We run crop-spraying crews that move between small fields by van and want our own agricultural spraying hexacopter drone.
Crews already have battery packs and chargers, and each aircraft will fly short, full loads all day in the season.

1. Carry 30 L of spray liquid and empty a full tank in no more than 7 minutes.
2. Weigh 28 kg ready to fly, with packs and an empty tank.
3. Run on two of our packs at 45.6 V. Each is 22.8 V, 32 Ah, 226 x 100 x 70 mm and 3.5 kg.
4. Hover with a full tank for 0.16 h on 7.3 kW, with rotors at no more than 2,800 rpm for the sake of noise.
5. Have thrust in reserve for gusts: at least 1.8 times the full weight.
6. With rotors turning, stay within a circle of 3.3 m.
7. For the van, pack down by hand and without tools to 1,400 x 1,400 mm on the floor and 950 mm high, standing on its own feet.
8. Land with a full tank at up to twice its weight.
9. Leave less than 0.1 L unused in the tank at up to 15 degrees nose down.
10. Work outdoors in dust, drifting farm chemicals and daily washing.
11. Let a depot replace one damaged arm without taking off the others.
12. Cost no more than USD 6,000 to make, without packs. We expect to build 250 a year, so tooling has to pay back at that number.

The designer's answer:

**Six rotors that still fit in the van**

The target is 28 kg plus 30 kg of liquid. My list of parts adds up to about 32 kg before cables and hoses, so I size everything for 62 kg, or 10.3 kg a rotor. Once cables and hoses are weighed, these sums must be run again.

Rotor size pulls against the van. The 3.3 m circle would allow rotors of 1,060 mm with the motors 1,120 mm from the centre. I choose 940 mm rotors at 1,000 mm, where neighbouring tips clear by 60 mm. Smaller rotors of 760 mm would shorten the arms, but thrust goes with speed squared times diameter to the fourth, so they would need about 1.5 times the speed, near 4,000 rpm, and almost a quarter more power.

The arms must fold. Swung sideways, an outer arm could stop short of its neighbour, but lift would bend across an upright hinge pin instead of closing the joint. Folded upward, the hinge would lie on top and lift would pull on the latch. So they fold down. The hinge pin is 450 mm from the centre and 631 mm above the floor, and the hanging arm, 615 mm long, clears the floor by 631 - 615 = 16 mm. The folded rotor reaches 450 + 34 + 128 = 612 mm from the centre, so the package is about 1,230 mm across. The antennas top out at 845 mm. The larger rotors would need arms 120 mm longer, which makes the aircraft either 965 mm high or 1,470 mm wide. Both miss the van. Sharing the 120 mm between legs and inner arms would fit, at about 905 mm high and 1,350 mm wide, but both would get heavier, and mass is already over the target.

**Turning the rotors**

I estimate that 4.75 N m lifts 11.3 kg at 2,750 rpm. Hover then needs 4.75 x 10.3/11.3 = 4.3 N m at about 2,630 rpm. A direct-drive outrunner with a 96 x 20 mm stator gives 4.8 N m continuously and 9 N m for seconds, which should lift 22 kg. That saves a gearbox on every arm. Six shafts take 6 x 4.3 x 275 = 7.1 kW, so the packs must give about 8 kW.

In forward flight the propeller bends its shaft once a turn, by an estimated 20 N m. Two 6001 bearings with centres 21.5 mm apart see about 930 N from that. The undercut beside the journal is 11.4 mm across, and 20 N m gives 138 MPa there, fully reversed, which the notch about doubles. The shaft is therefore 420 stainless, hardened at journal and shoulder, and its fatigue life is still to be worked out.

The blades fold on 8 mm shoulder screws held at both ends, in a milled hub below and a 4 mm plate above. A 138 g blade pulls about 4.5 kN at 3,750 rpm. The blades are bought in carbon-filled nylon. Replacements must be the same, because a softer nylon could flutter below top speed.

**A joint that lift closes**

At 22 kg of thrust the fold carries 216 N x 0.55 m = 119 N m. With the pin 34 mm under the arm's axis, lift presses the upper parts of the faces together and pulls on the pin. Even if the faces bore only at the axis, the 6 mm pin would see 119/0.034 = 3.5 kN, or 62 MPa in double shear. The latch on top has to hold up the parked arm, which takes about 11 N m, or 22 N m in a 2 g landing. Its disc springs pull 540 N at 69 mm from the pin, or 37 N m. A cam lever closes it past centre and a sprung ball keeps it shut.

The arms are bought carbon tubes of 40 mm, with 2 mm walls inboard and 1.5 mm outboard. Stress at the root is 216 x 828 x 20/43,200 = 83 MPa. The hose slot under the outer tube, where lift pulls, leaves 216 x 453 x 21.2/26,400 = 79 MPa before its notch, so the slot governs and its peak stress must be worked out before release. The same tubes in aluminium would add about 1.3 kg. A one-piece moulded carbon inner arm would look cleaner, but it needs laying up 1,500 times a year. The cost aim favours cut tube in an extruded root block, with a small injection-moulded fairing where it leaves the hub.

**Hub, tank and feet**

Each root block is bolted between two plates 44 mm apart. The 185 N m at its middle becomes about 4.0 kN in each plate, as the plates' own middles are 46 mm apart. I cut the plates from 2 mm aluminium. Carbon laminate would save about 0.3 kg, and I give that up for cost. The canopy and lower shell are vacuum-formed ASA, since 250 a year will not pay for injection moulds of that size.

The tank hangs centrally under the hub, so the balance hardly shifts as it empties. It is rotationally moulded HDPE with about 36 L of room. A blow mould would cost too much at this volume. The floor falls 3 degrees to a sump toward the nose, where liquid runs in forward flight. The packs lie on a tray on top of the tank, between it and the hub.

Two cross bars carry the tank. Liquid, packs, tank and fittings come to about 41 kg. At full thrust, which is 2.1 g, each 19 x 1.5 mm bar takes 422 N over 476 mm, or 75 MPa if its brace is ignored. Each side's skid is one bent 20 x 2 mm tube, welded to its bar, and a brace welded to that bar ties it to the side arm. Landing at 2 g puts 304 N under each leg. That force acts 214 mm outboard of the leg socket's edge, and the tank's 201 N a leg acts back at 95 mm. About 46 N m is left there, or 99 MPa in the tube if the brace is ignored. Fore-and-aft splay adds to that, and runner and cross bar restrain it.

**Keeping liquid and current apart**

Six flat-fan nozzles at 0.8 L/min use 4.8 L/min, and an 8 L/min diaphragm pump feeds them. Pump, meter and manifold all hang under the tank, so a leak drips clear. Six unbroken 8 mm hoses run up the rear legs, past the fold joints and into the outer tubes. None enters the hub.

Hover draws about 175 A, through 35 mm² leads to a distribution board between the plates. Each arm has two 6 mm² leads and a signal lead inside it. Slack coiled in the outer tube feeds the fold. There is no main fuse, because one would stop every rotor. A short in the main leads thus remains an open fire risk, and I ask the buyer whether the packs' own protection would break it. There is no stop button either: the battery plugs isolate the aircraft and the radio disarms it. Crews must be trained for it, but that is not enough. Without a fuse of its own, a chafed arm lead would burn on the full current of both packs. So each arm's plus terminal stands behind a 100 A fuse, soldered on the board, which carries the 90 A that a motor draws at its peak. A chafed lead then stops one rotor and starts no fire, provided that the fuse breaks a dead short of both packs, which is to be tested. A blown fuse means a new board. The flight controller must be set to idle the rotor opposite, and with a full tank the other four lift 62/4 = 15.5 kg each. That takes 4.75 x 15.5/11.3 = 6.5 N m, more than the 4.8 N m they can keep up, so landing at once on four rotors is to be tested. The flight controller must also be set to stop the rotors by itself if the radio link drops on the ground, because the plugs lie inside the ring of rotors.

**Building and mending**

Each arm is built and wired whole on the bench. Arms and board go on the lower plate, the upper plate closes them in, and the root bolts run through into leg sockets or nuts. Then come the skids, the tank with its fittings, the electronics, canopy, propellers and packs.

To change an arm, the depot takes off the canopy and the controller deck, then frees two lugs, a signal plug, the hose at its manifold and in its ties and any clips, and four root bolts. On four arms three of those bolts also hold a leg, so the hub must be propped first. On the side arms the brace is unbolted and the mast comes off too.

**Against the brief**

- Load and emptying: the 30 L are met, with about 36 L of room. Emptying takes 30/4.8 = 6.3 minutes if the pump holds 3 bar at the nozzles, to be tested.
- Mass: missed, at about 32 kg before cables and hoses. Carbon hub plates would recover only a small part. I know no cheap way to take off more than 4 kg, so I ask the buyer: are this weight, with cables and hoses on top, and the 8 kW or more it takes to hover acceptable, or should we cost a lighter build against the USD 6,000?
- Packs: met, two in series at 45.6 V.
- Hover: power is missed, at about 8 kW. The packs hold 1,459 Wh and 0.16 h takes 1,280 Wh, which leaves only 12 percent before cables and hoses add their weight, so the time is to be tested. Rotor speed is about 2,630 rpm by estimate, to be tested. At the 28 kg asked for, power would fall to about 8 x (58/62)^1.5 = 7.2 kW. That is only 1 percent inside the limit, on an estimate, so it hangs on the buyer's answer about mass and, for a lighter build, on a hover test.
- Thrust: 132/62 = 2.1 times the weight by estimate, to be tested.
- Flying circle: met, at 2 x (1,000 + 470) = 2,940 mm against 3,300 mm.
- Packed size: met, at about 1,230 mm across and 845 mm high against 1,400 mm and 950 mm, by hand. The fold has no buffer, so arms must be lowered and not dropped, and 16 mm under them calls for a flat floor. A falling arm can crush fingers in the joint, so each latch lever is laser-marked on top, in 4 mm letters, HOLD MOTOR FIRST. The arm weighs only 11/0.55 = 20 N there, which one hand can lower.
- Landing: to be tested, after the splay's share of the leg stress is worked out.
- Liquid left: an estimated 0.08 L at 15 degrees, to be tested.
- Dust, chemicals and washing: to be tested.
- Arm replacement: met, with the hub propped.
- Cost: not costed. Parts and tooling must be, at 250 a year, before release. Stock tube, extrusions, flat sheet, formed shells and the rotationally moulded tank serve it.

design.py (build123d, millimetres) builds the pieces and their assembly, and ends with product, the parts list, where each made piece names the folder of its shop programs. Its other words: bodies: what moves as one, the first standing still; joins: how the copies of a body hold; joints: a tree, each at 0 in the pose drawn; stops: copies that meet at the end of a range; followers: pushed along until they touch; cables: drawn only; order: each copy with the way it comes from, and how far; show: about six seconds of the product at work; carries: the load of its use; yearly: how many are made in a year; spec: the ratings, loads, sizes and flows of such a product; drives: what moves each axis; tools: tool points with their payload; balances: it walks, flies, swims or balances; tolerances: datums, sizes and fits that matter, by piece. Part 1 of 4:

FILE: design.py
"""Six-rotor spraying drone with a 30 litre tank. The filler neck points to -x."""

import functools
import math

from build123d import *


# ---- Layout
ARM_Z = 665  # arm axes above the floor; a folded arm hangs 16 clear of it
ARM_ANGLES = (30, 90, 150, 210, 270, 330)  # the first, third and fifth rotor turn anticlockwise
SIDE_ARMS = (90, 270)
FOLD_R, MOTOR_R, STALK_R = 450, 1000, 975
ROTOR_POSE = (118, 2, 62, 110, 178, 65)  # blade hubs, from +x
BLADE_POSE = ((7, -7), (-4, 4), (-8, 8), (-10, 10), (-6, 6), (0, 0))  # each blade's swing from straight
CLEAR = {3: 3.4, 4: 4.5, 5: 5.5, 6: 6.6}
PITCH = {3: 0.5, 4: 0.7, 5: 0.8, 6: 1, 8: 1.25}

PLATE_T, PLATE_FLAT, PLATE_TIP, PLATE_TONGUE, PLATE_CORNER = 2, 140, 171, 66, 8
ROOT_BOLT_Y = 25.5
ROOT_BOLTS = [(r, side * ROOT_BOLT_Y) for r in (122, 160) for side in (1, -1)]
HATCH_FLAT, CONTROLLER_DECK = 78, (72, 112)  # the board lifts out through the upper plate
TAIL_HOLE_X, TAIL_HOLE_D, NOSE_HOLE_X, NOSE_HOLE_D, GLAND_LIP, GLAND_FLANGE = 102, 40, -88, 20, 4, 2.2  # the leads leave the hub through two glands
FLOOR_HOLES = [(TAIL_HOLE_X, TAIL_HOLE_D), (NOSE_HOLE_X, NOSE_HOLE_D)]
SHELL_SCREW_R = 128
BOARD_FLAT, BOARD_T, BOARD_SCREW_R, STANDOFF_H, POST_H = 72, 2, 58, 12, 30
PUMP_PLUG_X, MODULE_PLUG = 80, (66, -10)
MAIN_TERMINAL_AT, ARM_TERMINAL_AT, PIN_PITCH, PIN_HOLE = (10, 15), (56, 10), 2.54, 1.5  # press-fit screw terminals, plus and minus to each side
TERMINAL = {8: (18, 14, 7), 5: (10, 8, 4)}  # by thread: width, height, rows of pins
ARM_FUSE, ARM_FUSE_AT = (16, 12, 10), (40.5, -10)  # soldered on the board, inboard of each arm's plus terminal
HOSE_CLIP_X, HOSE_CLIP_Y, HOSE_CLIP_DROP = 52, 140, 7  # stick-on clips lead the front arms' hoses under the hub

# ---- Canopy and lower shell
SHELL_T, SHELL_DRAFT = 2, 3
CANOPY_RIM, CANOPY_FLAT, CANOPY_EAVES, CANOPY_EDGE, HOOD_EDGE = -31, 174, 36, 12, 5
CANOPY_CROWN, CANOPY_DOME = 98, 560
ROOF_SLOPES = {0: 47, 60: 52, 120: 52, 180: 47, 240: 52, 300: 52}
ROOF_SIDE, ROOF_SIDE_SLOPE = 190, 31
ROOF_CHANNEL_W, ROOF_CHANNEL_DEPTH, ROOF_CHANNEL_SLOPE = 84, 3, 32
HOOD_R, HOOD_W, HOOD_TOP = 205, 80, 33
WINDOW_W, WINDOW_TOP = 55, 27
EDGE_SCREW_Y, EDGE_SCREW_Z, WHIP_Z, WHIP_HOLE_D, WHIP_FLATS = 36, -12, 14, 6.5, (120, 240)
TRAY_FLOOR_T, TRAY_RIM, TRAY_FLAT, TRAY_EDGE, TRAY_NOTCH_W, TRAY_NOTCH_R = 2.3, -3, 170, 4, 70, 113  # forming hardly thins the floor
COLLAR_T, COLLAR_LIP, COLLAR_R, COLLAR_NOTCH, COLLAR_STRETCH = 6, 6, 193, 3.5, 0.25
CAMERA_SCREWS = [(-130, side * 18) for side in (1, -1)]

ROOT_R, ROOT_END, ROOT_W, ROOT_H, ROOT_WALL, ROOT_PIN_R = 113, 172, 62, 44, 1.7, 141
FAIRING_W, FAIRING_H, FAIRING_CORNER, FAIRING_WALL, FAIRING_TIP_D, FAIRING_SEAT = 52, 46, 8, 1.5, 42.6, 8
TAPER_FROM, TAPER_TO, FAIRING_DRAFT = 208, 272, 0.6
INNER_WALL, BOND_BORE, PIN_D, PIN_HOLE_D = 2, 40.2, 4, 4.1  # ground tube, 0.1 of epoxy all round; dowels clock it
ROOT_CORE, ROOT_LEAD = 39.2, 0.8  # the root block is extruded with this hole, then bored and chamfered
TUBE_D, TUBE_WALL, TUBE_END = 40, 1.5, 1061
TUBE_WIRE_R, TUBE_WIRE_D, TUBE_HOSE_D, TUBE_PIN_R = 1012, 18, 14, 1033
HOSE_D, HOSE_SLOT_R, HOSE_SLOT, HOSE_TIE_R, HOSE_TIE_ANGLE = 8, 547, (26, 12), 325, -45

# ---- Fold joint, about the middle of its mating faces
SOCKET_D, SOCKET_L, SOCKET_NECK, SOCKET_WAY, RIVET_X = 46, 62, 8, 31, 48
SPINE, RIB_TOP_W, RIB_LOW_W, RIB_BLEND = 24, 18, 22, 3.2
SPIGOT_D, SPIGOT_H, SPIGOT_PLAY, SPIGOT_LEAD, WAY_CHAMFER = 35, 2.5, 0.4, 0.5, 1
HINGE_Z, HINGE_D, KNUCKLE_R, KNUCKLE_W, KNUCKLE_PLAY, GUSSET_L = -34, 6, 8, 11, 0.1, 17
HEEL_L, HEEL_GUSSET, HEEL_CORNER, HEEL_STOCK = 20, 24, 1.5, 1  # the heel reaches this far past the pin: 100 N on the folded motor press it with 42 MPa
LATCH_Z, LINK_X, LINK_L, LINK_D, LINK_SLOT, BARREL_D, LUG_R = 35, -8, 35, 4, 5, 8, 7
TRUNNION_D, TRUNNION_SEAT, TRUNNION_HOLE = 10, 2.5, 4.2
STACK_D, STACK_H = 8, 5.1  # the link is a screw, which sets its disc springs from 5.6 to this height and the latch to 540 N
CAM_R, CAM_THROW, CAM_PAST = 9, 2, 12  # the shut lever stands 12 degrees past dead centre
HOOK_LEAN, HOOK_TIP, PEDESTAL_W, CAM_ROOM_D, CAM_ROOM_Z = 25, 1.5, 8, 16, -1.2  # the undercut hook draws the trunnion down on its pedestal
LEVER_L, LEVER_T, LEVER_W, LEVER_SLOT, LEVER_FORK, LEVER_RELIEF = 62, 5, 18, 9, 12, 2.7
CATCH_Y, CATCH_L, CATCH_GAP, CATCH_BALL, CATCH_STROKE, CATCH_HOLE = 5.5, 9, 0.3, 2.5, 0.8, 2  # a ball plunger in the lever's nose holds it shut
PIVOT_AT = LINK_X + LINK_L

# ---- Motor mount, about the point where the rotor's axis meets the arm's
MOUNT_BACK, MOUNT_NOSE, MOUNT_W, MOUNT_NOSE_W, MOUNT_LOW, MOUNT_TOP, MOUNT_WALL = -104, 54, 64, 36, 20.5, 46, 2.5
MOUNT_FLANGE_D, MOUNT_FLANGE_T, MOUNT_CORNER = 94, 8, 8
SADDLE_FROM, SADDLE_TO, SADDLE_W, SADDLE_BOSS_D, CLAMP_GAP = -56, 38, 47, 11, 1
CLAMP_SCREWS = [(x, side * 26) for x in (-40, 22) for side in (1, -1)]
CLAMP_W, CLAMP_FLANGE_T, CLAMP_PAD_W, CLAMP_PAD_Z, CLAMP_TAP = 63, 7, 22, -26, 10
MOTOR_SCREWS = [(x, side * 39) for x in (-17, 17) for side in (1, -1)]
LAMP_D, LAMP_Z, LENS, SIDE_HOLES = 10, 35, (28, 16), [(33, 8, 4), (12, 8, 2.5)]  # the side holes by x, z and diameter
BOSS_SLOT_D, BOSS_SLOT_DEPTH, BOSS_SLOT_Z = 16, 2.5, (12, 20)  # a slot in the boss over each clamp screw
BAY_END, BAY_CORNER, LAMP_ROOM_D, LAMP_ROOM_END, LAMP_ROOM_TOP = 30, 20, 50, 49.5, 40.5  # the bay opens only under the motor, and runs on under a roof to the lamp
GASKET_BORE, GASKET_T, GASKET_FREE, WEEP_AT, WEEP_D = 68, 2, 3, (4, 26.5), 2  # the motor's pilot squeezes it by a third; condensation weeps out below
END_CAP_X, END_CAP_D, END_CAP_L, END_CAP_WALL, NOSE_LOW = 39, 46, 26, 2.5, 23.5

# ---- Motor: 96 x 20 outrunner
BASE_D, BASE_T, BASE_RECESS_D, BASE_RECESS, BASE_PILOT_D, BASE_PILOT_H = 98, 6, 72, 2.5, 76, 1.5
TOWER_D, TOWER_H, TOWER_STEP_D, TOWER_BORE = 35, 32, 37.5, 24
BEARING_D, BEARING_OD, BEARING_W, BEARING_RING_D = 12, 28, 8, 17.1  # 6001 2RS C3
SEAT_D, JOURNAL_D, PRELOAD_H, SPACER_D = BEARING_OD + 0.02, BEARING_D + 0.006, 1.4, 16  # the outer rings slide, the upper one on a wave spring; the inner ones are pressed on k6
STATOR_D, STATOR_H, STATOR_Z, STATOR_SLOTS, COIL_END = 96, 20, 57, 36, 3.5
MOTOR_D, MAGNET_T, MAGNETS, AIR_GAP = 104, 1.8, 42, 0.5
RING_Z, RING_TOP, BELL_D, BELL_TOP, BELL_T, BELL_SKIRT = 56, 80, 110, 90, 2.5, 4
VENTS, VENT_Z, VENT_H, VENT_FLOOR = 6, 83, 3, 49.5  # the bell throws out here the air that comes in under the ring and rises through the stator
BELL_SCREWS = [(12, 0), (-12, 0)]  # their heads clock the blade hub
YOKE_ID = STATOR_D + 2 * (AIR_GAP + MAGNET_T)
SHAFT_FLANGE_D, SHAFT_FLANGE_T, SHAFT_END, SHAFT_PILOT, CLIP_D, CLIP_T = 32, 5, 44, 6, 11.5, 1
RELIEF_R, RELIEF_T, RELIEF_L, RELIEF_RAMP = 0.6, 0.3, 2.5, 15  # undercut DIN 509 E where the hardened and ground journal meets its shoulder
SHOULDER_D, FLANGE_FILLET, BEARING_CORNER = 16, 1, 0.3

# ---- Propeller: 37 x 11 inch folding; its blades, of carbon-filled nylon, are bought in balanced pairs
PIVOT_X, PIVOT_D, EYE_D, EYE_T, WASHER_D, WASHER_T = 32, 8, 32, 12, 28, 1
SPRING_GAP = 0.65  # for a disc spring, 0.9 high when free, which keeps each blade's friction
HUB_W, HUB_T, HUB_BLOCK, HUB_PLATE_T, HUB_WAIST = 32, 8, 28, 4, 28
BLADE_SHOULDER, BOLT_ROOM_D = 22, 13.5  # the bolt's shoulder stands in reamed holes in hub and plate, its head under the hub
HUB_SCREWS = [(x, y) for x in (-8.5, 8.5) for y in (-8.5, 8.5)]
BLADE_Z = BELL_TOP + HUB_T + WASHER_T + EYE_T / 2
HUB_TOP = BLADE_Z + EYE_T / 2 + WASHER_T + SPRING_GAP
BOLT_SEAT = HUB_TOP + HUB_PLATE_T - 0.1 - BLADE_SHOULDER  # the nut draws the plate down by 0.1, then seats on the shoulder
BLADE_LAND = 0.8
# from the pivot: station, leading and trailing edge across, their heights, thickness
BLADE_ROWS = [(9, 13, -13, 0, 0, 11), (20, 16, -16, 1, -1.5, 11.6), (40, 22, -22, 4, -6, 9.2), (65, 29, -38, 7, -13, 6),
              (95, 34, -56, 9, -19, 4.6), (130, 36, -64, 10, -17, 4.3), (175, 35, -60, 10, -10.5, 4.2), (230, 33, -51, 10, -4, 3.9),
              (295, 30, -42, 10, 0.5, 3.5), (365, 27, -32, 10, 3.5, 3), (438, 23, -23, 10, 5.5, 2.4)]
BLADE_RIBS, BLADE_RIB_W, BLADE_RIB_H, BLADE_RIB_FROM = 10, 1.4, 0.35, 40  # along the upper face; they rise out of it beyond this station

# ---- Nozzle stalk
STALK_D, STALK_WALL, STALK_L, STALK_THREAD, STALK_PITCH, STALK_TOP = 18, 2, 132, 22, 1, -20.5
STALK_COLLAR_D, STALK_COLLAR_H, STALK_SCREW_Z = 36, 14, -66  # the screw steadies the hose
NOZZLE_GRIP, NOZZLE_L, NOZZLE_CAP_D, NOZZLE_CAP_H = 10, 48, 34, 22

# ---- Landing gear
SKID_D, SKID_WALL, SKID_BEND = 20, 2, 65
LEG_X, LEG_Z, LEG_END_Y, LEG_KNEE_Y, SKID_X, SKID_Y = 127, ARM_Z - 43, 46, 172, 350, 322
LEG_SOCKET_X, LEG_SOCKET_Y, LEG_SOCKET_T, LEG_SOCKET_BOSS, LEG_SOCKET_BORE = (86, 158), (51, 108), 7, 39, 20.2  # open saddles take up the weldment's scatter
LEG_CAP_L, LEG_CAP_T, LEG_CAP_WALL, LEG_CAP_SCREWS, LEG_CAP_TAP = 49, 6, 3, (30, 37), 11
BAR_D, BAR_WALL, BAR_Y, BAR_Z, BAR_KNEE_X, BAR_BEND = 19, 1.5, 203, ARM_Z - 347.5, 172, 60
BRACE_D, BRACE_WALL, BRACE_R, BRACE_KNEE_Y, BRACE_BEND, BRACE_END, BRACE_SHORT = 18, 1.5, 366, 294, 54, 9, 5
ARM_CLAMP_D, ARM_CLAMP_W, ARM_CLAMP_EYE, ARM_CLAMP_LUG, ARM_CLAMP_BORE = 47, 16, 36, 6, 40.1
PINCH_X, PINCH_W, PINCH_SLIT = -29, 18.5, 6.5
LEG_TIE_Z = (130, 190)  # over the cross bar
VENT_D, VENT_X, BRACE_PLUG_D = 3, 60, 14.8
MAST_R, MAST_D, MAST_L, MAST_FOOT_L, MAST_SEAT = 283, 10, 125, 30, 14
GPS_D, GPS_H = 72, 18

# ---- Tank, about the middle of the shoulders that lie on the cross bars
TANK_Z, TANK_WALL, TANK_TOP, TANK_BELLY, TANK_EDGE, SHOULDER_EDGE, TANK_BLEND = BAR_Z + BAR_D / 2, 3, 158, -74, 28, 12, 4
TANK_FALL, SUMP_X, SUMP, SUMP_SLOPE, SUMP_EDGE = 3, -56, (60, 108, 26), 55, 10  # the floor falls to a sump by the nose, where the liquid runs in forward flight
TANK_SIDE, TANK_LEAN, TANK_EAVES, TANK_EAVES_RISE, TANK_BACK, TANK_BACK_RISE = 222, 13, (192, 128), 55, (250, 0, 68), 42
# facets: bearing and rise of the outward normal, a point; each stands on both sides
TANK_FACETS = [(0, 90, (0, 0, TANK_TOP)), (0, -90, (0, 0, -80)), (90, TANK_LEAN, (0, TANK_SIDE, 0)), (90, TANK_EAVES_RISE, (0, *TANK_EAVES)),
               (0, 8, (270, 0, 0)), (0, TANK_BACK_RISE, TANK_BACK), (50, 16, (215, 190, 0)), (180, 0, (-244, 0, 0)), (180, 50, (-244, 0, 105)),
               (128, 2, (-160, 215, 0))]
BELLY_FACETS = [(0, 90, (0, 0, 40)), (0, TANK_FALL - 90, (0, 0, TANK_BELLY)), (90, -8, (0, 168, 0)), (0, -38, (228, 0, 0)), (180, -46, (-205, 0, 0)), (48, -20, (200, 140, 0)), (132, -20, (-170, 140, 0))]
SUMP_FACETS = [(0, 90, (0, 0, 30)), (0, -90, (0, 0, -SUMP[2])), (90, SUMP_SLOPE - 90, (0, SUMP[1] / 2, -SUMP[2])),
               *[(bearing, SUMP_SLOPE - 90, (end * SUMP[0] / 2, 0, -SUMP[2])) for bearing, end in ((0, 1), (180, -1))]]
CHIN_FACETS = [(0, 0, (-150, 0, 0)), (180, 3, (-374, 0, 95)), (180, -45, (-374, 0, 92)), (96, 0, (-320, 58, 0)), (180, 84, (-322, 0, 142)), (0, -90, (0, 0, 14))]
NECK_AT, NECK_TILT, NECK_D, NECK_L, NECK_SPARE, CHIN_EDGE = (-300, 0, 116), 20, 100, 66, 8, 40
NECK_PITCH, THREAD_FROM, THREAD_H, THREAD_ROOT, THREAD_CREST, THREAD_PLAY = 6, -16, 2.2, 3, 1.4, 0.7
FILL_CAP_D, FILL_CAP_H, FILL_CAP_GRIP = 120, 26, 20
GROOVE_X, GROOVE_W, GROOVE_L, GROOVE_DEPTH, GROOVE_Z, GROOVE_NUT_Z = 76, 20, 116, 4, 78, 28  # up the sides and over the eaves
BACK_GROOVE_Y, BACK_GROOVE_UP, BACK_GROOVE_L = 104, 58, 86  # one in the middle of the back's slope, and one to each side
BACK_NUTS = [(side * BACK_GROOVE_Y, up) for up in (28, 78) for side in (1, -1)]  # across and up the back's slope
DRAIN_HOLE, DRAIN_L, DRAIN_D, DRAIN_PITCH = 32, 14, 26.44, 1.814  # G3/4
COCK_D, COCK_PITCH, COCK_GRIP, COCK_SEAT, COCK_BALL_X, COCK_BORE = 13.16, 1.337, 9, 24, 14, 8  # G1/4 drain cock in the outlet
RIVET_HOLE, RIVET_HEAD_T = {3: 5}, 1
INSERT_D, INSERT_CORE, INSERT_L, INSERT_THREAD = 9, 8.68, 14, 12
POCKET_D, POCKET_L, POCKET_END, BOSS_BLEND = INSERT_D - 0.4, INSERT_L + 1.5, 2.5, 2  # under the knurl, with room for the melt beyond the insert
HOOK_X, HOOK_Y, HOOK_W, HOOK_T, HOOK_PAD = 142, 182, 24, 4, 5  # the bars' bends stop the clamps fore and aft
PUMP_AT, METER_AT, MANIFOLD_AT, RADAR_AT, SPRAY_BOX_AT = (72, 12), (78, -84), (146, -56), (80, 100), (8, -104)  # under the floor, so that a leak drips clear
PUMP_FEET, MANIFOLD_FEET, RADAR_FEET, SPRAY_BOX_FEET, FLOAT_Y, FLOAT_HOLE = (44, 65), 52, 88, 72, -38, 12
DECK_SCREWS = [(x, y) for x in (-132, 132) for y in (-80, 80)]  # battery tray
DECK_L, DECK_W, DECK_T, DECK_LIP, DECK_BEND, STRAP_X, STRAP_W, STRAP_T = 284, 210, 1.5, 14, 2, GROOVE_X, 20, 2
DECK_STOP_X, DECK_STOP_W, DECK_STOP_H, DECK_RELIEF = 116, 120, 20, 3  # a padded tab at each end stops the packs fore and aft
DECK_HOLE, FOOT_HOLE, TANK_WASHER_T = (10, 7), 7, 1.2  # slots and wide holes under large washers take up the tank's shrinkage
CHANNEL_W, CHANNEL_DEPTH = 24, 4  # the straps run through two channels in the tank's top
PACK, PACK_PAD_W = (226, 100, 70), 60  # 6S 32 Ah

LOW, HIGH = (Align.CENTER, Align.CENTER, Align.MIN), (Align.CENTER, Align.CENTER, Align.MAX)
PLATE_Z = ROOT_H / 2 + PLATE_T  # outer faces of the hub plates
TRAY_FLOOR = -PLATE_Z - TRAY_FLOOR_T


def tan(degrees):
    return math.tan(math.radians(degrees))


def polar(r, degrees):
    return (r * math.cos(math.radians(degrees)), r * math.sin(math.radians(degrees)))


def turned(point, degrees):
    return tuple(Vector(*point).rotate(Axis.Z, degrees))[:len(point)]


def facing(bearing, rise):
    return Vector(*polar(math.cos(math.radians(rise)), bearing), math.sin(math.radians(rise)))


def across(x):
    """A sketch plane square to the arm, with y across and z up."""
    return Plane.YZ.offset(x)


def span(x0, x1, y0, y1, mode=Mode.ADD):
    """A rectangle by its edges."""
    with Locations(((x0 + x1) / 2, (y0 + y1) / 2)):
        return Rectangle(abs(x1 - x0), abs(y1 - y0), mode=mode)


def outline(points, mode=Mode.ADD):
    """A polygon, whichever way round its corners run."""
    area = sum(a[0] * b[1] - a[1] * b[0] for a, b in zip(points, points[1:] + points[:1]))
    return Polygon(*(points if area > 0 else points[::-1]), align=None, mode=mode)


def corners(sketch, *points):
    return [sketch.vertices().sort_by_distance(point)[0] for point in points]


def faceted(facets, inset=0, edge=0):
    """A convex body with rounded edges, its facets mirrored about y = 0 and set in by a wall."""
    with BuildPart(mode=Mode.PRIVATE) as body:
        Box(1200, 1200, 1200)
        for bearing, rise, (x, y, z) in facets:
            for side in (1, -1) if bearing % 180 else (1,):
                normal = facing(side * bearing, rise)
                split(bisect_by=Plane(Vector(x, side * y, z) - normal * max(inset, edge or inset), z_dir=normal), keep=Keep.BOTTOM)
        if edge:
            offset(amount=edge - inset, kind=Kind.ARC)
    return body.part


def bent_tube(points, d, wall, radius):
    with BuildPart(mode=Mode.PRIVATE) as tube:
        with BuildLine() as path:
            FilletPolyline(*points, radius=radius)
        with BuildSketch(Plane(points[0], z_dir=Vector(points[1]) - Vector(points[0]))) as ring:
            Circle(d / 2)
            if wall:
                Circle(d / 2 - wall, mode=Mode.SUBTRACT)
        sweep(ring.sketch, path.wire())
    return tube.part


def bore(at, along, d, depth):
    """A plain hole from a point, for the part being built."""
    add(Solid.make_cylinder(d / 2, depth, Plane(at, z_dir=along)), mode=Mode.SUBTRACT)


def countersink(at, along, d, size):
    """A chamfer at a bore's mouth."""
    add(Solid.make_cone(d / 2 + size, d / 2, size, Plane(at, z_dir=along)), mode=Mode.SUBTRACT)


def tapped(at, along, d, depth):
    """A blind thread, with its core hole two pitches deeper."""
    bore(at, along, d, depth)
    bore(at, along, d - PITCH[d], depth + 2 * PITCH[d])


# ---------------------------------------------------------------- hub

def plate_outline():
    with BuildSketch() as star:
        RegularPolygon(PLATE_FLAT, 6, major_radius=False, rotation=30)
        with PolarLocations(PLATE_TIP / 2, 6, ARM_ANGLES[0]):
            Rectangle(PLATE_TIP, PLATE_TONGUE)
        fillet(star.vertices(), PLATE_CORNER)
        with Locations(*[turned(bolt, angle) for angle in ARM_ANGLES for bolt in ROOT_BOLTS]):
            Circle(CLEAR[5] / 2, mode=Mode.SUBTRACT)
    return star.sketch


def make_upper_plate():
    star = plate_outline()
    with BuildPart() as plate:
        with BuildSketch():
            add(star)
            with BuildSketch(mode=Mode.SUBTRACT) as hatch:
                RegularPolygon(HATCH_FLAT, 6, major_radius=False, rotation=30)
                fillet(hatch.vertices(), PLATE_CORNER)
        extrude(amount=PLATE_T)
    return plate.part


SHELL_SCREWS = [polar(SHELL_SCREW_R, angle) for angle in (60, 120, 240, 300)]
BOARD_SCREWS = [polar(BOARD_SCREW_R, angle) for angle in (60, 120, 240, 300)]
FLOOR_SCREWS = [*SHELL_SCREWS, *BOARD_SCREWS, *CAMERA_SCREWS]


def make_controller_deck():
    with BuildPart() as deck:
        with BuildSketch():
            RectangleRounded(*CONTROLLER_DECK, 6)
            with Locations(*BOARD_SCREWS):
                Circle(CLEAR[3] / 2, mode=Mode.SUBTRACT)
        extrude(amount=PLATE_T)
    return deck.part


def make_lower_plate():
    star = plate_outline()
    with BuildPart() as plate:
        with BuildSketch():
            add(star)
            for x, d in FLOOR_HOLES:
                with Locations((x, 0)):
                    Circle(d / 2, mode=Mode.SUBTRACT)
            with Locations(*FLOOR_SCREWS):
                Circle(CLEAR[3] / 2, mode=Mode.SUBTRACT)
        extrude(amount=PLATE_T)
    return plate.part


def flat_at(z):
    """The outside of the canopy's flats at a height."""
    return CANOPY_FLAT - (z - CANOPY_RIM) * tan(SHELL_DRAFT)


def dome(drop):
    """The ball that the canopy's top is part of, its poles out of the way."""
    return Pos(0, 0, CANOPY_CROWN - CANOPY_DOME) * Rot(0, 90, 0) * Solid.make_sphere(CANOPY_DOME - drop)


@functools.cache
def canopy_body(inset):
    """The canopy's outside, or with an inset its inside; the skirt runs on below the rim."""
    under = (0, -90, (0, 0, CANOPY_RIM - 30))
    flats = [(a, SHELL_DRAFT, (*polar(CANOPY_FLAT, a), CANOPY_RIM)) for a in (0, 60, 120, 180)]
    slopes = [(a, 90 - ROOF_SLOPES[a], (*polar(flat_at(CANOPY_EAVES), a), CANOPY_EAVES)) for a in (0, 60, 120, 180)]
    roof = faceted([under, *flats, *slopes, (90, 90 - ROOF_SIDE_SLOPE, (0, ROOF_SIDE, CANOPY_EAVES))], CANOPY_EDGE)
    hood = faceted([under, (180, 0, (100, 0, 0)), (0, 90, (0, 0, HOOD_TOP)), (0, SHELL_DRAFT, (HOOD_R, 0, CANOPY_RIM)),
                    (90, SHELL_DRAFT, (0, HOOD_W / 2, CANOPY_RIM))], inset, HOOD_EDGE)
    channel = faceted([(90, ROOF_CHANNEL_SLOPE - 90, (0, ROOF_CHANNEL_W / 2, CANOPY_CROWN - 8))], -inset) - dome(inset + ROOF_CHANNEL_DEPTH)
    with BuildPart(mode=Mode.PRIVATE) as body:
        add(roof)
        add(dome(CANOPY_EDGE), mode=Mode.INTERSECT)
        offset(amount=CANOPY_EDGE - inset, kind=Kind.ARC)
        add(channel, mode=Mode.SUBTRACT)
        add([hood.transformed(rotate=(0, 0, angle)) for angle in ARM_ANGLES])
    return body.part


def on_flat(angle, y, z):
    """A point on one of the canopy's flats, and the flat's normal."""
    return Vector(turned((flat_at(z), y, z), angle)), facing(angle, SHELL_DRAFT)


EDGE_HOLES = [on_flat(angle, y, EDGE_SCREW_Z) for angle, y in ((0, 0), (180, EDGE_SCREW_Y), (180, -EDGE_SCREW_Y))]  # one at the tail
WHIP_HOLES = [on_flat(angle, 0, WHIP_Z) for angle in WHIP_FLATS]


def make_canopy():
    outside, inside = canopy_body(0), canopy_body(SHELL_T)
    with BuildPart() as canopy:
        add(outside)
        add(inside, mode=Mode.SUBTRACT)
        split(bisect_by=Plane.XY.offset(CANOPY_RIM))
        with Locations((0, 0, WINDOW_TOP)), PolarLocations(HOOD_R, 6, ARM_ANGLES[0]):
            Box(24, WINDOW_W, 80, align=HIGH, mode=Mode.SUBTRACT)  # a window for each arm
        for at, normal in EDGE_HOLES:
            bore(at + normal, -normal, CLEAR[4], 6)
        for at, normal in WHIP_HOLES:
            bore(at + normal, -normal, WHIP_HOLE_D, 6)
    return canopy.part


def tray_body(inset):
    """The lower shell's outside, or with an inset its inside; the walls run on above the rim."""
    walls = [(a, -SHELL_DRAFT, (*polar(TRAY_FLAT, a), TRAY_RIM)) for a in (0, 60, 120, 180)]
    return faceted([(0, -90, (0, 0, -PLATE_Z - inset if inset else TRAY_FLOOR)), (0, 90, (0, 0, TRAY_RIM + 30)), *walls], inset, TRAY_EDGE)


def tray_cutouts():
    """What is routed out of the lower shell for the arms and the leg sockets."""
    with BuildSketch(mode=Mode.PRIVATE) as cutouts:
        with PolarLocations(TRAY_NOTCH_R + 55, 6, ARM_ANGLES[0]):
            RectangleRounded(110, TRAY_NOTCH_W, 4)
        with GridLocations(sum(LEG_SOCKET_X), sum(LEG_SOCKET_Y), 2, 2):
            RectangleRounded(LEG_SOCKET_X[1] - LEG_SOCKET_X[0] + 4, LEG_SOCKET_Y[1] - LEG_SOCKET_Y[0] + 4, 4)
        for x, d in FLOOR_HOLES:
            with Locations((x, 0)):
                Circle(d / 2 + GLAND_LIP + 1.5)
    return cutouts.sketch


def make_lower_shell():
    outside, inside, cutouts = tray_body(0), tray_body(SHELL_T), tray_cutouts()
    with BuildPart() as shell:
        add(outside)
        add(inside, mode=Mode.SUBTRACT)
        split(bisect_by=Plane.XY.offset(TRAY_RIM), keep=Keep.BOTTOM)
        extrude(cutouts, TRAY_FLOOR - 1, mode=Mode.SUBTRACT)
        with Locations(*FLOOR_SCREWS):
            Cylinder(CLEAR[4] / 2, -4 * TRAY_FLOOR, mode=Mode.SUBTRACT)
        for at, normal in EDGE_HOLES:
            bore(at, -normal, RIVET_HOLE[3], 9)
    return shell.part


def root_section():
    """The root block's extrusion: a ring for the tube, and on each side two webs that bear the bolts' pull."""
    web = ROOT_W / 2 - ROOT_WALL - ROOT_BOLT_Y
    with BuildSketch(mode=Mode.PRIVATE) as section:
        RectangleRounded(ROOT_W, ROOT_H, 2)
        with BuildSketch(mode=Mode.SUBTRACT) as voids:
            Rectangle(2 * (ROOT_BOLT_Y - web - ROOT_WALL), ROOT_H - 2 * ROOT_WALL)
            Circle(ROOT_H / 2, mode=Mode.SUBTRACT)
            with Locations((ROOT_BOLT_Y, 0), (-ROOT_BOLT_Y, 0)):
                Rectangle(2 * web, ROOT_H - 2 * ROOT_WALL)
            fillet(voids.vertices(), 0.8)
        Circle(ROOT_CORE / 2, mode=Mode.SUBTRACT)
    return section.sketch


def make_root_block():
    section = root_section()
    with BuildPart() as block:
        extrude(across(ROOT_R) * section, ROOT_END - ROOT_R, dir=(1, 0, 0))
        bore((ROOT_R, 0, 0), (1, 0, 0), BOND_BORE, ROOT_END - ROOT_R)
        countersink((ROOT_END, 0, 0), (-1, 0, 0), BOND_BORE, ROOT_LEAD)
        with Locations(*ROOT_BOLTS):
            Cylinder(CLEAR[5] / 2, 2 * ROOT_H, mode=Mode.SUBTRACT)
        bore((ROOT_PIN_R, 0, 0), (0, 1, 0), PIN_D, ROOT_W)
    return block.part


def fairing_section(x, wall=0):
    inset = wall + (x - ROOT_END) * tan(FAIRING_DRAFT)
    with BuildSketch(mode=Mode.PRIVATE) as section:
        RectangleRounded(FAIRING_W - 2 * inset, FAIRING_H - 2 * inset, FAIRING_CORNER - inset)
    return section.sketch


def blended(section, x0, d, x1):
    """A loft from an eight-edged section to a round one."""
    wire = section.faces()[0].outer_wire()
    turns = sorted(math.degrees(math.atan2(v.Y, v.X)) for v in wire.vertices())
    arcs = [Edge.make_three_point_arc(polar(d / 2, a), polar(d / 2, (a + b) / 2), polar(d / 2, b)) for a, b in zip(turns, turns[1:] + [turns[0] + 360])]
    return Solid.make_loft([across(x0) * wire, across(x1) * Wire(arcs)], ruled=True)


@functools.cache
def fairing_body(wall):
    """The fairing's outside, or with a wall the room in it, which ends in a seat for the tube."""
    mouth, waist = fairing_section(ROOT_END, wall), fairing_section(TAPER_FROM, wall)
    seat, seat_d = TAPER_TO - FAIRING_SEAT, BOND_BORE + 2 * FAIRING_SEAT * tan(FAIRING_DRAFT)
    with BuildPart(mode=Mode.PRIVATE) as body:
        loft([across(ROOT_END) * mouth, across(TAPER_FROM) * waist], ruled=True)
        if wall:
            add(blended(waist, TAPER_FROM, seat_d, seat))
            add(Solid.make_cone(seat_d / 2, BOND_BORE / 2, FAIRING_SEAT, across(seat)))
        else:
            add(blended(waist, TAPER_FROM, FAIRING_TIP_D, TAPER_TO))
    return body.part


def make_arm_fairing():
    outside, inside = fairing_body(0), fairing_body(FAIRING_WALL)
    with BuildPart() as fairing:
        add(outside)
        add(inside, mode=Mode.SUBTRACT)
    return fairing.part


def make_arm_collar():
    hole = fairing_section(COLLAR_R, COLLAR_STRETCH)
    with BuildPart() as collar:
        with BuildSketch():
            RectangleRounded(FAIRING_W + 2 * COLLAR_LIP, FAIRING_H + 2 * COLLAR_LIP, FAIRING_CORNER + COLLAR_LIP)
            add(hole, mode=Mode.SUBTRACT)
            span(-COLLAR_NOTCH / 2, COLLAR_NOTCH / 2, 0, FAIRING_H / 2 + COLLAR_NOTCH, Mode.SUBTRACT)  # for an antenna lead
        extrude(amount=COLLAR_T)
    return collar.part


# ---------------------------------------------------------------- fold joint

LUG_TOP, RIB_LOW, HEEL_LOW = LATCH_Z + LUG_R, HINGE_Z - KNUCKLE_R, HINGE_Z - HEEL_L
HEEL = -HINGE_Z - SPINE  # the outer knuckle's heel meets the inner socket when the arm hangs plumb
CAM_AT = polar(CAM_THROW, 180 - HOOK_LEAN + CAM_PAST)  # from the lever's pivot
PEDESTAL_Z = LATCH_Z - TRUNNION_D / 2
CATCH_X = LINK_X - LUG_R - CATCH_GAP  # the face of the lever's nose


def hook_x(z, off=0):
    """Where the face that the cam presses lies at a height; with off, the centre of a circle of that radius which touches it."""
    reach = CAM_R + CAM_THROW * math.cos(math.radians(CAM_PAST)) - off
    return PIVOT_AT + (z - LATCH_Z) * tan(HOOK_LEAN) - reach / math.cos(math.radians(HOOK_LEAN))


CAM_ROOM = (hook_x(LATCH_Z + CAM_ROOM_Z, CAM_ROOM_D / 2), LATCH_Z + CAM_ROOM_Z)


def socket_section(way):
    """The extrusion that a socket is cut from: a ring with ribs for latch and hinge; the outer one's hinge rib is narrow and deep, for its heel."""
    with BuildSketch(mode=Mode.PRIVATE) as section:
        Circle(SOCKET_D / 2)
        span(-RIB_TOP_W / 2, RIB_TOP_W / 2, 0, LUG_TOP)
        span(-RIB_LOW_W / 2, RIB_LOW_W / 2, RIB_LOW if way < 0 else -SPINE, 0)
        if way > 0:
            span(-KNUCKLE_W / 2 - HEEL_STOCK, KNUCKLE_W / 2 + HEEL_STOCK, HEEL_LOW, 0)
        fillet(section.vertices().filter_by(lambda v: math.hypot(v.X, v.Y) < SOCKET_D / 2 + 0.1 and abs(v.Y) > 1), 2)
        Circle(SOCKET_WAY / 2, mode=Mode.SUBTRACT)
    return section.sketch


def socket_side(way):
    """A socket seen from the side; way is -1 for the inner and 1 for the outer."""
    with BuildSketch(mode=Mode.PRIVATE) as side:
        span(0, way * SOCKET_L, -SPINE, SPINE)
        if way < 0:
            outline([(0, 0), (0, LUG_TOP), (LINK_X - LUG_R, LUG_TOP), (LINK_X - LUG_R, 0)])
            outline([(0, 0), (0, HINGE_Z + KNUCKLE_R), (KNUCKLE_R, HINGE_Z + KNUCKLE_R), (KNUCKLE_R, RIB_LOW), (-6, RIB_LOW), (-GUSSET_L, -SPINE), (-GUSSET_L, 0)])
            fillet(corners(side, (KNUCKLE_R, HINGE_Z + KNUCKLE_R), (KNUCKLE_R, RIB_LOW)), KNUCKLE_R - 0.1)
            fillet(corners(side, (LINK_X - LUG_R, LUG_TOP), (-6, RIB_LOW)), 5)
            fillet(corners(side, (LINK_X - LUG_R, SPINE), (-GUSSET_L, -SPINE)), RIB_BLEND)
        else:
            tip, throat, end = (hook_x(LUG_TOP), LUG_TOP), (hook_x(PEDESTAL_Z), PEDESTAL_Z), PIVOT_AT + TRUNNION_D / 2
            outline([(0, 0), (0, LUG_TOP), tip, throat, (end, PEDESTAL_Z), (end + PEDESTAL_Z - SPINE, SPINE), (end, 0)])
            outline([(0, 0), (0, HINGE_Z + KNUCKLE_R), (-HEEL, HINGE_Z + KNUCKLE_R), (-HEEL, HEEL_LOW), (0, HEEL_LOW), (HEEL_GUSSET, -SPINE), (HEEL_GUSSET, 0)])
            fillet(corners(side, (-HEEL, HINGE_Z + KNUCKLE_R)), KNUCKLE_R)
            fillet(corners(side, (-HEEL, HEEL_LOW)), HEEL_CORNER)
            fillet(corners(side, (0, HEEL_LOW)), 5)
            fillet(corners(side, tip), HOOK_TIP)
            fillet(corners(side, throat, (end + PEDESTAL_Z - SPINE, SPINE), (HEEL_GUSSET, -SPINE)), RIB_BLEND)
        with Locations((0, HINGE_Z + KNUCKLE_R + RIB_BLEND)):
            Circle(RIB_BLEND, mode=Mode.SUBTRACT)  # relief over the knuckle
    return side.sketch


def socket(way):
    section, side = socket_section(way), socket_side(way)
    with BuildPart(mode=Mode.PRIVATE) as part:
        extrude(across(0) * section, SOCKET_L, both=True)
        extrude(Plane.XZ * side, SOCKET_D, both=True, mode=Mode.INTERSECT)
        bore((way * SOCKET_NECK, 0, 0), (way, 0, 0), BOND_BORE, SOCKET_L)
        countersink((way * SOCKET_L, 0, 0), (-way, 0, 0), BOND_BORE, 0.5)
        bore((way * RIVET_X, -SOCKET_D, 0), (0, 1, 0), PIN_HOLE_D, 2 * SOCKET_D)
        bore((0, -SOCKET_D, HINGE_Z), (0, 1, 0), HINGE_D, 2 * SOCKET_D)
    return part.part


def make_inner_socket():
    blank = socket(-1)
    with BuildPart() as part:
        add(blank)
        with Locations((0, 0, -SPINE)):
            Box(2 * SOCKET_L, KNUCKLE_W + 2 * KNUCKLE_PLAY, 30, align=HIGH, mode=Mode.SUBTRACT)  # hinge fork
        with Locations((0, 0, LATCH_Z - 5.5)):
            Box(2 * SOCKET_L, LINK_SLOT, 30, align=LOW, mode=Mode.SUBTRACT)
        bore((LINK_X, -SOCKET_D, LATCH_Z), (0, 1, 0), BARREL_D, 2 * SOCKET_D)
        bore((0, 0, 0), (-1, 0, 0), SPIGOT_D + SPIGOT_PLAY, SPIGOT_H + 0.5)
        countersink((0, 0, 0), (-1, 0, 0), SPIGOT_D + SPIGOT_PLAY, SPIGOT_LEAD)
        countersink((-SPIGOT_H - 0.5, 0, 0), (-1, 0, 0), SOCKET_WAY, WAY_CHAMFER)
        bore((LINK_X - LUG_R, CATCH_Y, LATCH_Z), (1, 0, 0), CATCH_HOLE, 1.5)  # for the catch's ball
    return part.part


def make_outer_socket():
    blank = socket(1)
    with BuildPart() as part:
        add(blank)
        with Locations(*[(0, side * (KNUCKLE_W / 2 + 10), -SPINE) for side in (1, -1)]):
            Box(2 * SOCKET_L, 20, 40, align=HIGH, mode=Mode.SUBTRACT)  # leaves the middle knuckle
        with Locations((0, 0, LATCH_Z - LINK_SLOT / 2)):
            Box(2 * SOCKET_L, LINK_SLOT, 30, align=LOW, mode=Mode.SUBTRACT)
        for side in (1, -1):
            with BuildSketch(Plane.XZ.offset(side * PEDESTAL_W / 2)), Locations((CAM_ROOM[0] + SOCKET_L / 2, CAM_ROOM[1])):
                SlotCenterToCenter(SOCKET_L, CAM_ROOM_D)
            extrude(amount=side * RIB_TOP_W, mode=Mode.SUBTRACT)  # room for the cams beside the pedestal
        with BuildSketch(across(0)):
            Circle(SPIGOT_D / 2)
            Circle(SOCKET_WAY / 2, mode=Mode.SUBTRACT)
        extrude(amount=-SPIGOT_H)
        chamfer(part.edges().filter_by(GeomType.CIRCLE).filter_by(lambda e: abs(e.radius - SPIGOT_D / 2) < 0.01).sort_by(Axis.X)[0], SPIGOT_LEAD)
        countersink((-SPIGOT_H, 0, 0), (1, 0, 0), SOCKET_WAY, WAY_CHAMFER)
    return part.part


NOSE_X = CATCH_X - PIVOT_AT


def lever_side():
    """About the pivot: the cam, the handle over both sockets, its nose behind the inner lug, and a tip for the fingers."""
    top, back, tail = LUG_R + LEVER_T, CAM_AT[0] + CAM_R - 0.5, NOSE_X - CATCH_L
    hump, nose, tip = [(0, top + 5), (-16, top + 5), (-28, top)], [(tail, -4.5), (NOSE_X, -4.5)], [(-LEVER_L, top + 2), (-LEVER_L, LUG_R + 2)]
    with BuildSketch(mode=Mode.PRIVATE) as side:
        with Locations(CAM_AT):
            Circle(CAM_R)
        outline([(back, 3.3), *hump, (tail, top), *tip, (tail, LUG_R), *nose, (NOSE_X, LUG_R), (-3, LUG_R), (-3, 3.3)])
    with BuildSketch(mode=Mode.PRIVATE) as rounded:
        add(side.sketch)
        fillet(corners(rounded, *hump, (tail, top)), 4)
        fillet(corners(rounded, *tip), 2)
        fillet(corners(rounded, *nose), 1.5)
        fillet(corners(rounded, (tail, LUG_R), (NOSE_X, LUG_R)), LEVER_RELIEF)
        touch, middle = (tuple(Vector(CAM_AT) + Vector(polar(r, 135)))[:2] for r in (CAM_R, CAM_R + LEVER_RELIEF))
        outline([touch, middle, (middle[0], top), (0, top), (0, touch[1])])
        with Locations(Location(middle, 45)), Locations((-LEVER_T / 2, 0)):
            SlotCenterToCenter(LEVER_T, 2 * LEVER_RELIEF, mode=Mode.SUBTRACT)  # clears the hook's tip
    return rounded.sketch


def make_latch_lever():
    side = lever_side()
    with BuildPart() as lever:
        extrude(side, LEVER_W / 2, both=True)
        with Locations((30 - LEVER_FORK, 0, 0)):
            Box(60, 60, LEVER_SLOT, mode=Mode.SUBTRACT)  # forked round link, springs and pedestal
        Cylinder(TRUNNION_D / 2, 2 * LEVER_W, mode=Mode.SUBTRACT)
        bore((NOSE_X, 0, -CATCH_Y), (-1, 0, 0), 4, CATCH_L)
    return lever.part


def make_latch_barrel():
    with BuildPart() as barrel:
        Cylinder((BARREL_D - 0.05) / 2, RIB_TOP_W)
        chamfer(barrel.edges().filter_by(GeomType.CIRCLE), 0.5)
        Cylinder(LINK_D / 2, 2 * BARREL_D, rotation=(0, 90, 0), mode=Mode.SUBTRACT)
    return barrel.part


def make_latch_trunnion():
    with BuildPart() as trunnion:
        Cylinder((TRUNNION_D - 0.05) / 2, LEVER_W)
        chamfer(trunnion.edges().filter_by(GeomType.CIRCLE), 0.5)
        with Locations((TRUNNION_SEAT + TRUNNION_D / 2, 0, 0)):
            Box(TRUNNION_D, TRUNNION_D, LEVER_SLOT, mode=Mode.SUBTRACT)  # seat for the link's springs
        Cylinder(TRUNNION_HOLE / 2, 2 * TRUNNION_D, rotation=(0, 90, 0), mode=Mode.SUBTRACT)
    return trunnion.part


# ---------------------------------------------------------------- drive unit

def mount_plan():
    half, nose = MOUNT_W / 2, MOUNT_NOSE_W / 2
    with BuildSketch(mode=Mode.PRIVATE) as plan:
        outline([(MOUNT_BACK, -half), (36, -half), (MOUNT_NOSE, -nose), (MOUNT_NOSE, nose), (36, half), (MOUNT_BACK, half)])
        fillet(plan.vertices(), MOUNT_CORNER)
    return plan.sketch


def mount_bay():
    half = MOUNT_W / 2 - MOUNT_WALL
    with BuildSketch(mode=Mode.PRIVATE) as bay:
        span(MOUNT_BACK + MOUNT_WALL, BAY_END, -half, half)
        fillet(bay.vertices().group_by(Axis.X)[0], MOUNT_CORNER - MOUNT_WALL)
        fillet(bay.vertices().group_by(Axis.X)[-1], BAY_CORNER)
    return bay.sketch


def lamp_room():
    half = MOUNT_W / 2 - MOUNT_WALL
    with BuildSketch(mode=Mode.PRIVATE) as room:
        span(0, LAMP_ROOM_END, -half, half)
        fillet(room.vertices().group_by(Axis.X)[-1], LAMP_ROOM_D / 2)
    return room.sketch


def mount_flange():
    plan = mount_plan()
    with BuildSketch(mode=Mode.PRIVATE) as flange:
        add(plan)
        Circle(MOUNT_FLANGE_D / 2)
        fillet(flange.vertices().filter_by(lambda v: abs(math.hypot(v.X, v.Y) - MOUNT_FLANGE_D / 2) < 0.01 and abs(v.Y) > 1), 8.5)
    return flange.sketch


def mount_saddle():
    with BuildSketch(mode=Mode.PRIVATE) as saddle:
        span(SADDLE_FROM, SADDLE_TO, -SADDLE_W / 2, SADDLE_W / 2)
        with Locations(*CLAMP_SCREWS):
            Circle(SADDLE_BOSS_D / 2)
        fillet(saddle.vertices().filter_by(lambda v: abs(abs(v.Y) - SADDLE_W / 2) < 0.01 and SADDLE_FROM + 1 < v.X < SADDLE_TO - 1), 5.5)
    return saddle.sketch


BAY_FLOOR, NOSE_FLOOR, GASKET_Z = MOUNT_LOW + MOUNT_WALL, NOSE_LOW + MOUNT_WALL, MOUNT_TOP - BASE_PILOT_H - GASKET_T
BOSS_SLOTS = [(x, y + math.copysign(SADDLE_BOSS_D / 2 - BOSS_SLOT_DEPTH + BOSS_SLOT_D / 2, y)) for x, y in CLAMP_SCREWS]

def make_motor_mount():
    plan, room, bay, flange, saddle = mount_plan(), lamp_room(), mount_bay(), mount_flange(), mount_saddle()
    with BuildPart() as mount:
        extrude(Plane.XY.offset(MOUNT_LOW) * plan, MOUNT_TOP - MOUNT_LOW)
        extrude(Plane.XY.offset(MOUNT_TOP) * flange, -MOUNT_FLANGE_T)
        extrude(Plane.XY.offset(CLAMP_GAP / 2) * saddle, MOUNT_LOW - CLAMP_GAP / 2)
        bore((2 * MOUNT_BACK, 0, 0), (1, 0, 0), TUBE_D, -4 * MOUNT_BACK)
        with Locations((SADDLE_TO, 0, NOSE_LOW)):
            Box(MOUNT_NOSE, MOUNT_FLANGE_D, MOUNT_TOP, align=(Align.MIN, Align.CENTER, Align.MAX), mode=Mode.SUBTRACT)  # room for the end cap
        extrude(Plane.XY.offset(BAY_FLOOR) * bay, MOUNT_TOP, mode=Mode.SUBTRACT)  # controller bay
        extrude(Plane.XY.offset(NOSE_FLOOR) * room, LAMP_ROOM_TOP - NOSE_FLOOR, mode=Mode.SUBTRACT)
        bore((TUBE_WIRE_R - MOTOR_R, 0, 0), (0, 0, 1), TUBE_WIRE_D, NOSE_FLOOR)
        bore((*WEEP_AT, MOUNT_LOW), (0, 0, 1), WEEP_D, MOUNT_WALL)
        bore((MOUNT_NOSE, 0, LAMP_Z), (-1, 0, 0), LAMP_D, LAMP_D)
        bore((0, 0, GASKET_Z), (0, 0, 1), BASE_PILOT_D + 0.1, MOUNT_TOP)  # centres the motor, and seats its gasket
        bore((TUBE_PIN_R - MOTOR_R, 0, 0), (0, 0, 1), PIN_D, NOSE_FLOOR)  # the dowel that sets the rotor upright
        for x, z, d in SIDE_HOLES:
            bore((x, -MOUNT_W, z), (0, 1, 0), d, 2 * MOUNT_W)
        for x, y in BOSS_SLOTS:
            bore((x, y, BOSS_SLOT_Z[0]), (0, 0, 1), BOSS_SLOT_D, BOSS_SLOT_Z[1] - BOSS_SLOT_Z[0])
        for x, y in CLAMP_SCREWS:
            tapped((x, y, CLAMP_GAP / 2), (0, 0, 1), 4, CLAMP_TAP)
        for x, y in MOTOR_SCREWS:
            bore((x, y, MOUNT_TOP), (0, 0, -1), CLEAR[4], MOUNT_FLANGE_T)
    return mount.part


def make_bay_gasket():
    """Closed-cell foam, drawn free: it reaches into the pilot that presses it."""
    return ring(BASE_PILOT_D, GASKET_BORE, GASKET_FREE)


def clamp_section():
    with BuildSketch(mode=Mode.PRIVATE) as section:
        Circle(SADDLE_W / 2 - 0.5)
        span(-CLAMP_W / 2, CLAMP_W / 2, 0, -CLAMP_GAP / 2 - CLAMP_FLANGE_T)
        span(-CLAMP_PAD_W / 2, CLAMP_PAD_W / 2, 0, CLAMP_PAD_Z)
        span(-CLAMP_W, CLAMP_W, -CLAMP_GAP / 2, CLAMP_W, Mode.SUBTRACT)
        Circle(TUBE_D / 2, mode=Mode.SUBTRACT)
        fillet(section.vertices().filter_by(lambda v: v.Y < -1), 0.6)
    return section.sketch


def make_motor_clamp():
    section = clamp_section()
    with BuildPart() as clamp:
        extrude(across(SADDLE_FROM) * section, SADDLE_TO - SADDLE_FROM, dir=(1, 0, 0))
        with Locations(*CLAMP_SCREWS):
            Cylinder(CLEAR[4] / 2, 30, mode=Mode.SUBTRACT)
        bore((STALK_R - MOTOR_R, 0, 0), (0, 0, -1), STALK_D, TUBE_D)
    return clamp.part


def make_end_cap():
    foot, tip = END_CAP_D / 2, END_CAP_D / 2 - END_CAP_L * tan(1)
    with BuildPart() as cap:
        with BuildSketch(Plane.XZ) as half:
            outline([(TUBE_D / 2 + 0.25, 0), (foot, 0), (tip, END_CAP_L), (0, END_CAP_L), (0, END_CAP_L - END_CAP_WALL), (TUBE_D / 2 + 0.03, END_CAP_L - END_CAP_WALL)])
            fillet(corners(half, (tip, END_CAP_L)), 4)
            fillet(corners(half, (TUBE_D / 2, END_CAP_L - END_CAP_WALL)), 1.5)
        revolve(axis=Axis.Z)
    return cap.part


def revolved(points):
    """A round part from its half section (radius, height)."""
    with BuildPart(mode=Mode.PRIVATE) as part:
        with BuildSketch(Plane.XZ):
            outline(points)
        revolve(axis=Axis.Z)
    return part.part


STATOR_SEAT = STATOR_Z - MOUNT_TOP
BASE_OUTSIDE = [(BASE_D / 2, 0), (BASE_D / 2, BASE_T - 1), (BASE_D / 2 - 1, BASE_T), (TOWER_STEP_D / 2, BASE_T), (TOWER_STEP_D / 2, STATOR_SEAT),
                (TOWER_D / 2, STATOR_SEAT), (TOWER_D / 2, TOWER_H - 0.5), (TOWER_D / 2 - 0.5, TOWER_H)]
BASE_TOP_SEAT = [(SEAT_D / 2 + 0.5, TOWER_H), (SEAT_D / 2, TOWER_H - 0.5), (SEAT_D / 2, TOWER_H - BEARING_W - PRELOAD_H), (TOWER_BORE / 2, TOWER_H - BEARING_W - PRELOAD_H)]
BASE_LOW_SEAT = [(TOWER_BORE / 2, BASE_RECESS + BEARING_W), (SEAT_D / 2, BASE_RECESS + BEARING_W), (SEAT_D / 2, BASE_RECESS + 0.5),
                 (SEAT_D / 2 + 0.5, BASE_RECESS), (BASE_RECESS_D / 2, BASE_RECESS), (BASE_RECESS_D / 2, -BASE_PILOT_H)]
BASE_PILOT = [(BASE_PILOT_D / 2 - 0.4, -BASE_PILOT_H), (BASE_PILOT_D / 2, 0.4 - BASE_PILOT_H), (BASE_PILOT_D / 2, 0)]
PHASE_ANGLE, PHASE_HOLE_D = 45, 14
PHASE_HOLE = polar(27.4, PHASE_ANGLE)
BEARING_ZS = (MOUNT_TOP + BASE_RECESS, MOUNT_TOP + TOWER_H - BEARING_W)


def make_motor_base():
    blank = revolved(BASE_OUTSIDE + BASE_TOP_SEAT + BASE_LOW_SEAT + BASE_PILOT)
    with BuildPart() as base:
        add(blank)
        with Locations(*MOTOR_SCREWS):
            Cylinder(2, 3 * BASE_T, mode=Mode.SUBTRACT)
        with Locations(PHASE_HOLE):
            Cylinder(PHASE_HOLE_D / 2, 3 * BASE_T, mode=Mode.SUBTRACT)
    return base.part


BELL_UNDER = BELL_TOP - BELL_T
BELL_RIM, BELL_SEAT_R = RING_TOP - BELL_SKIRT, MOTOR_D / 2 + 0.02
BELL_OUTSIDE = [(BELL_D / 2 - 3, BELL_TOP), (BELL_D / 2, BELL_TOP - 3), (BELL_D / 2, BELL_RIM + 0.5), (BELL_D / 2 - 0.5, BELL_RIM)]
BELL_INSIDE = [(BELL_SEAT_R + 0.5, BELL_RIM), (BELL_SEAT_R, BELL_RIM + 0.5), (BELL_SEAT_R, RING_TOP), (BELL_SEAT_R - 1.2, RING_TOP), (BELL_SEAT_R - 1.2, BELL_UNDER),
               (BEARING_D / 2 + 0.3, BELL_UNDER), (BEARING_D / 2, BELL_UNDER + 0.3), (BEARING_D / 2, BELL_TOP)]


def make_motor_bell():
    blank = revolved(BELL_OUTSIDE + BELL_INSIDE)
    with BuildPart() as bell:
        add(blank)
        for x, y in HUB_SCREWS:
            bore((x, y, BELL_TOP), (0, 0, -1), CLEAR[4], BELL_T)
        for x, y in BELL_SCREWS:
            bore((x, y, BELL_TOP), (0, 0, -1), CLEAR[3], BELL_T)
        with Locations((0, 0, VENT_Z)), PolarLocations(VENT_FLOOR, VENTS):
            Box(BELL_D, BELL_D, VENT_H, align=(Align.MIN, Align.CENTER, Align.MIN), mode=Mode.SUBTRACT)
    return bell.part


FLANGE_UNDER, CLIP_Z, SHOULDER_Z = BELL_UNDER - SHAFT_FLANGE_T, BEARING_ZS[0] - CLIP_T - 0.05, BEARING_ZS[1] + BEARING_W
RELIEF_Z, RELIEF_FLOOR = SHOULDER_Z - RELIEF_L, JOURNAL_D / 2 - RELIEF_T
SHAFT_JOURNAL = [(JOURNAL_D / 2 - 0.5, SHAFT_END), (JOURNAL_D / 2, SHAFT_END + 0.5)]
SHAFT_RELIEF = [(JOURNAL_D / 2, RELIEF_Z), (RELIEF_FLOOR, RELIEF_Z + RELIEF_T / tan(RELIEF_RAMP)), (RELIEF_FLOOR, SHOULDER_Z)]
SHAFT_COLLAR = [(SHOULDER_D / 2, SHOULDER_Z), (SHOULDER_D / 2, FLANGE_UNDER), (SHAFT_FLANGE_D / 2, FLANGE_UNDER), (SHAFT_FLANGE_D / 2, BELL_UNDER)]
SHAFT_HIGH = [(BEARING_D / 2 - 0.015, BELL_UNDER), (BEARING_D / 2 - 0.015, BELL_UNDER + SHAFT_PILOT - 0.5), (BEARING_D / 2 - 0.515, BELL_UNDER + SHAFT_PILOT)]


def make_motor_shaft():
    with BuildPart() as shaft:
        with BuildSketch(Plane.XZ) as section:
            outline([(0, SHAFT_END), *SHAFT_JOURNAL, *SHAFT_RELIEF, *SHAFT_COLLAR, *SHAFT_HIGH, (0, SHAFT_HIGH[-1][1])])
            fillet(corners(section, (RELIEF_FLOOR, SHOULDER_Z)), RELIEF_R)
            fillet(corners(section, (SHOULDER_D / 2, FLANGE_UNDER)), FLANGE_FILLET)
        revolve(axis=Axis.Z)
        with BuildSketch(Plane.XY.offset(CLIP_Z - 0.05)):
            Circle(BEARING_D)
            Circle(CLIP_D / 2, mode=Mode.SUBTRACT)
        extrude(amount=CLIP_T + 0.1, mode=Mode.SUBTRACT)  # DIN 471 groove
        for x, y in HUB_SCREWS:
            bore((x, y, BELL_UNDER), (0, 0, -1), 4, SHAFT_FLANGE_T)
        for x, y in BELL_SCREWS:
            bore((x, y, BELL_UNDER), (0, 0, -1), 3, SHAFT_FLANGE_T)
    return shaft.part


SPACER_L, SPACER_BORE = BEARING_ZS[1] - BEARING_ZS[0] - BEARING_W, BEARING_D + 0.2


def make_bearing_spacer():
    """Between the inner rings, so that no pressing goes through the balls."""
    return ring(SPACER_D, SPACER_BORE, SPACER_L)


def hub_plan():
    with BuildSketch(mode=Mode.PRIVATE) as plan:
        SlotCenterToCenter(2 * PIVOT_X, HUB_WAIST)
        RectangleRounded(HUB_BLOCK + 8, HUB_W, 9)
        fillet(plan.vertices().filter_by(lambda v: abs(abs(v.Y) - HUB_WAIST / 2) < 0.01 and abs(v.X) < PIVOT_X - 1), 5.5)
    return plan.sketch


def make_blade_hub():
    plan = hub_plan()
    with BuildPart() as hub:
        extrude(plan, HUB_TOP - BELL_TOP)
        with Locations(*[(side * (HUB_BLOCK / 2 + 30), 0, HUB_T) for side in (1, -1)]):
            Box(60, 60, 30, align=LOW, mode=Mode.SUBTRACT)  # room for a blade on each side of the block
        Cylinder(BEARING_D / 2, 60, mode=Mode.SUBTRACT)
        with Locations(*HUB_SCREWS):
            Cylinder(CLEAR[4] / 2, 60, mode=Mode.SUBTRACT)
        with Locations((PIVOT_X, 0), (-PIVOT_X, 0)):
            Cylinder(PIVOT_D / 2, 60, mode=Mode.SUBTRACT)
            Cylinder(BOLT_ROOM_D / 2, BOLT_SEAT - BELL_TOP, align=LOW, mode=Mode.SUBTRACT)
        with Locations(*BELL_SCREWS):
            Cylinder(3, 3.5, align=LOW, mode=Mode.SUBTRACT)  # over the bell screws' heads
    return hub.part


def make_hub_plate():
    plan = hub_plan()
    with BuildPart() as plate:
        extrude(plan, HUB_PLATE_T)
        with Locations(*HUB_SCREWS):
            Cylinder(CLEAR[4] / 2, 60, mode=Mode.SUBTRACT)
        with Locations((PIVOT_X, 0), (-PIVOT_X, 0)):
            Cylinder(PIVOT_D / 2, 60, mode=Mode.SUBTRACT)
        Cylinder(5, 60, mode=Mode.SUBTRACT)
    return plate.part


def aerofoil(row, hand, side):
    """The upper (1) or lower (-1) face's line, from the leading to the trailing edge."""
    x, lead, trail, lead_z, trail_z, thick = row
    camber, points = 0.035 * max(lead - trail - 22, 0), []
    for u in (0, 0.03, 0.1, 0.22, 0.38, 0.56, 0.74, 0.89, 1):
        swell = math.sqrt(u) * (1 - u) / 0.385
        z = lead_z + (trail_z - lead_z) * u + camber * 4 * u * (1 - u) + side * (BLADE_LAND + (thick - BLADE_LAND) * swell) / 2
        points.append(Vector(x, hand * (lead + (trail - lead) * u), z))
    return Edge.make_spline(points)


def blade_section(row, hand):
    upper, lower = aerofoil(row, hand, 1), aerofoil(row, hand, -1)
    half, rise = BLADE_RIB_W / 2 / upper.length, BLADE_RIB_H if row[0] > BLADE_RIB_FROM else 0
    edges, start = [], 0
    for u in (k / (BLADE_RIBS + 1) for k in range(1, BLADE_RIBS + 1)):
        crest = upper @ u + Vector(0, 0, rise)
        edges += [upper.trim(start, u - half), Edge.make_line(upper @ (u - half), crest), Edge.make_line(crest, upper @ (u + half))]
        start = u + half
    return Wire([*edges, upper.trim(start, 1), Edge.make_line(upper @ 1, lower @ 1), lower, Edge.make_line(lower @ 0, upper @ 0)])
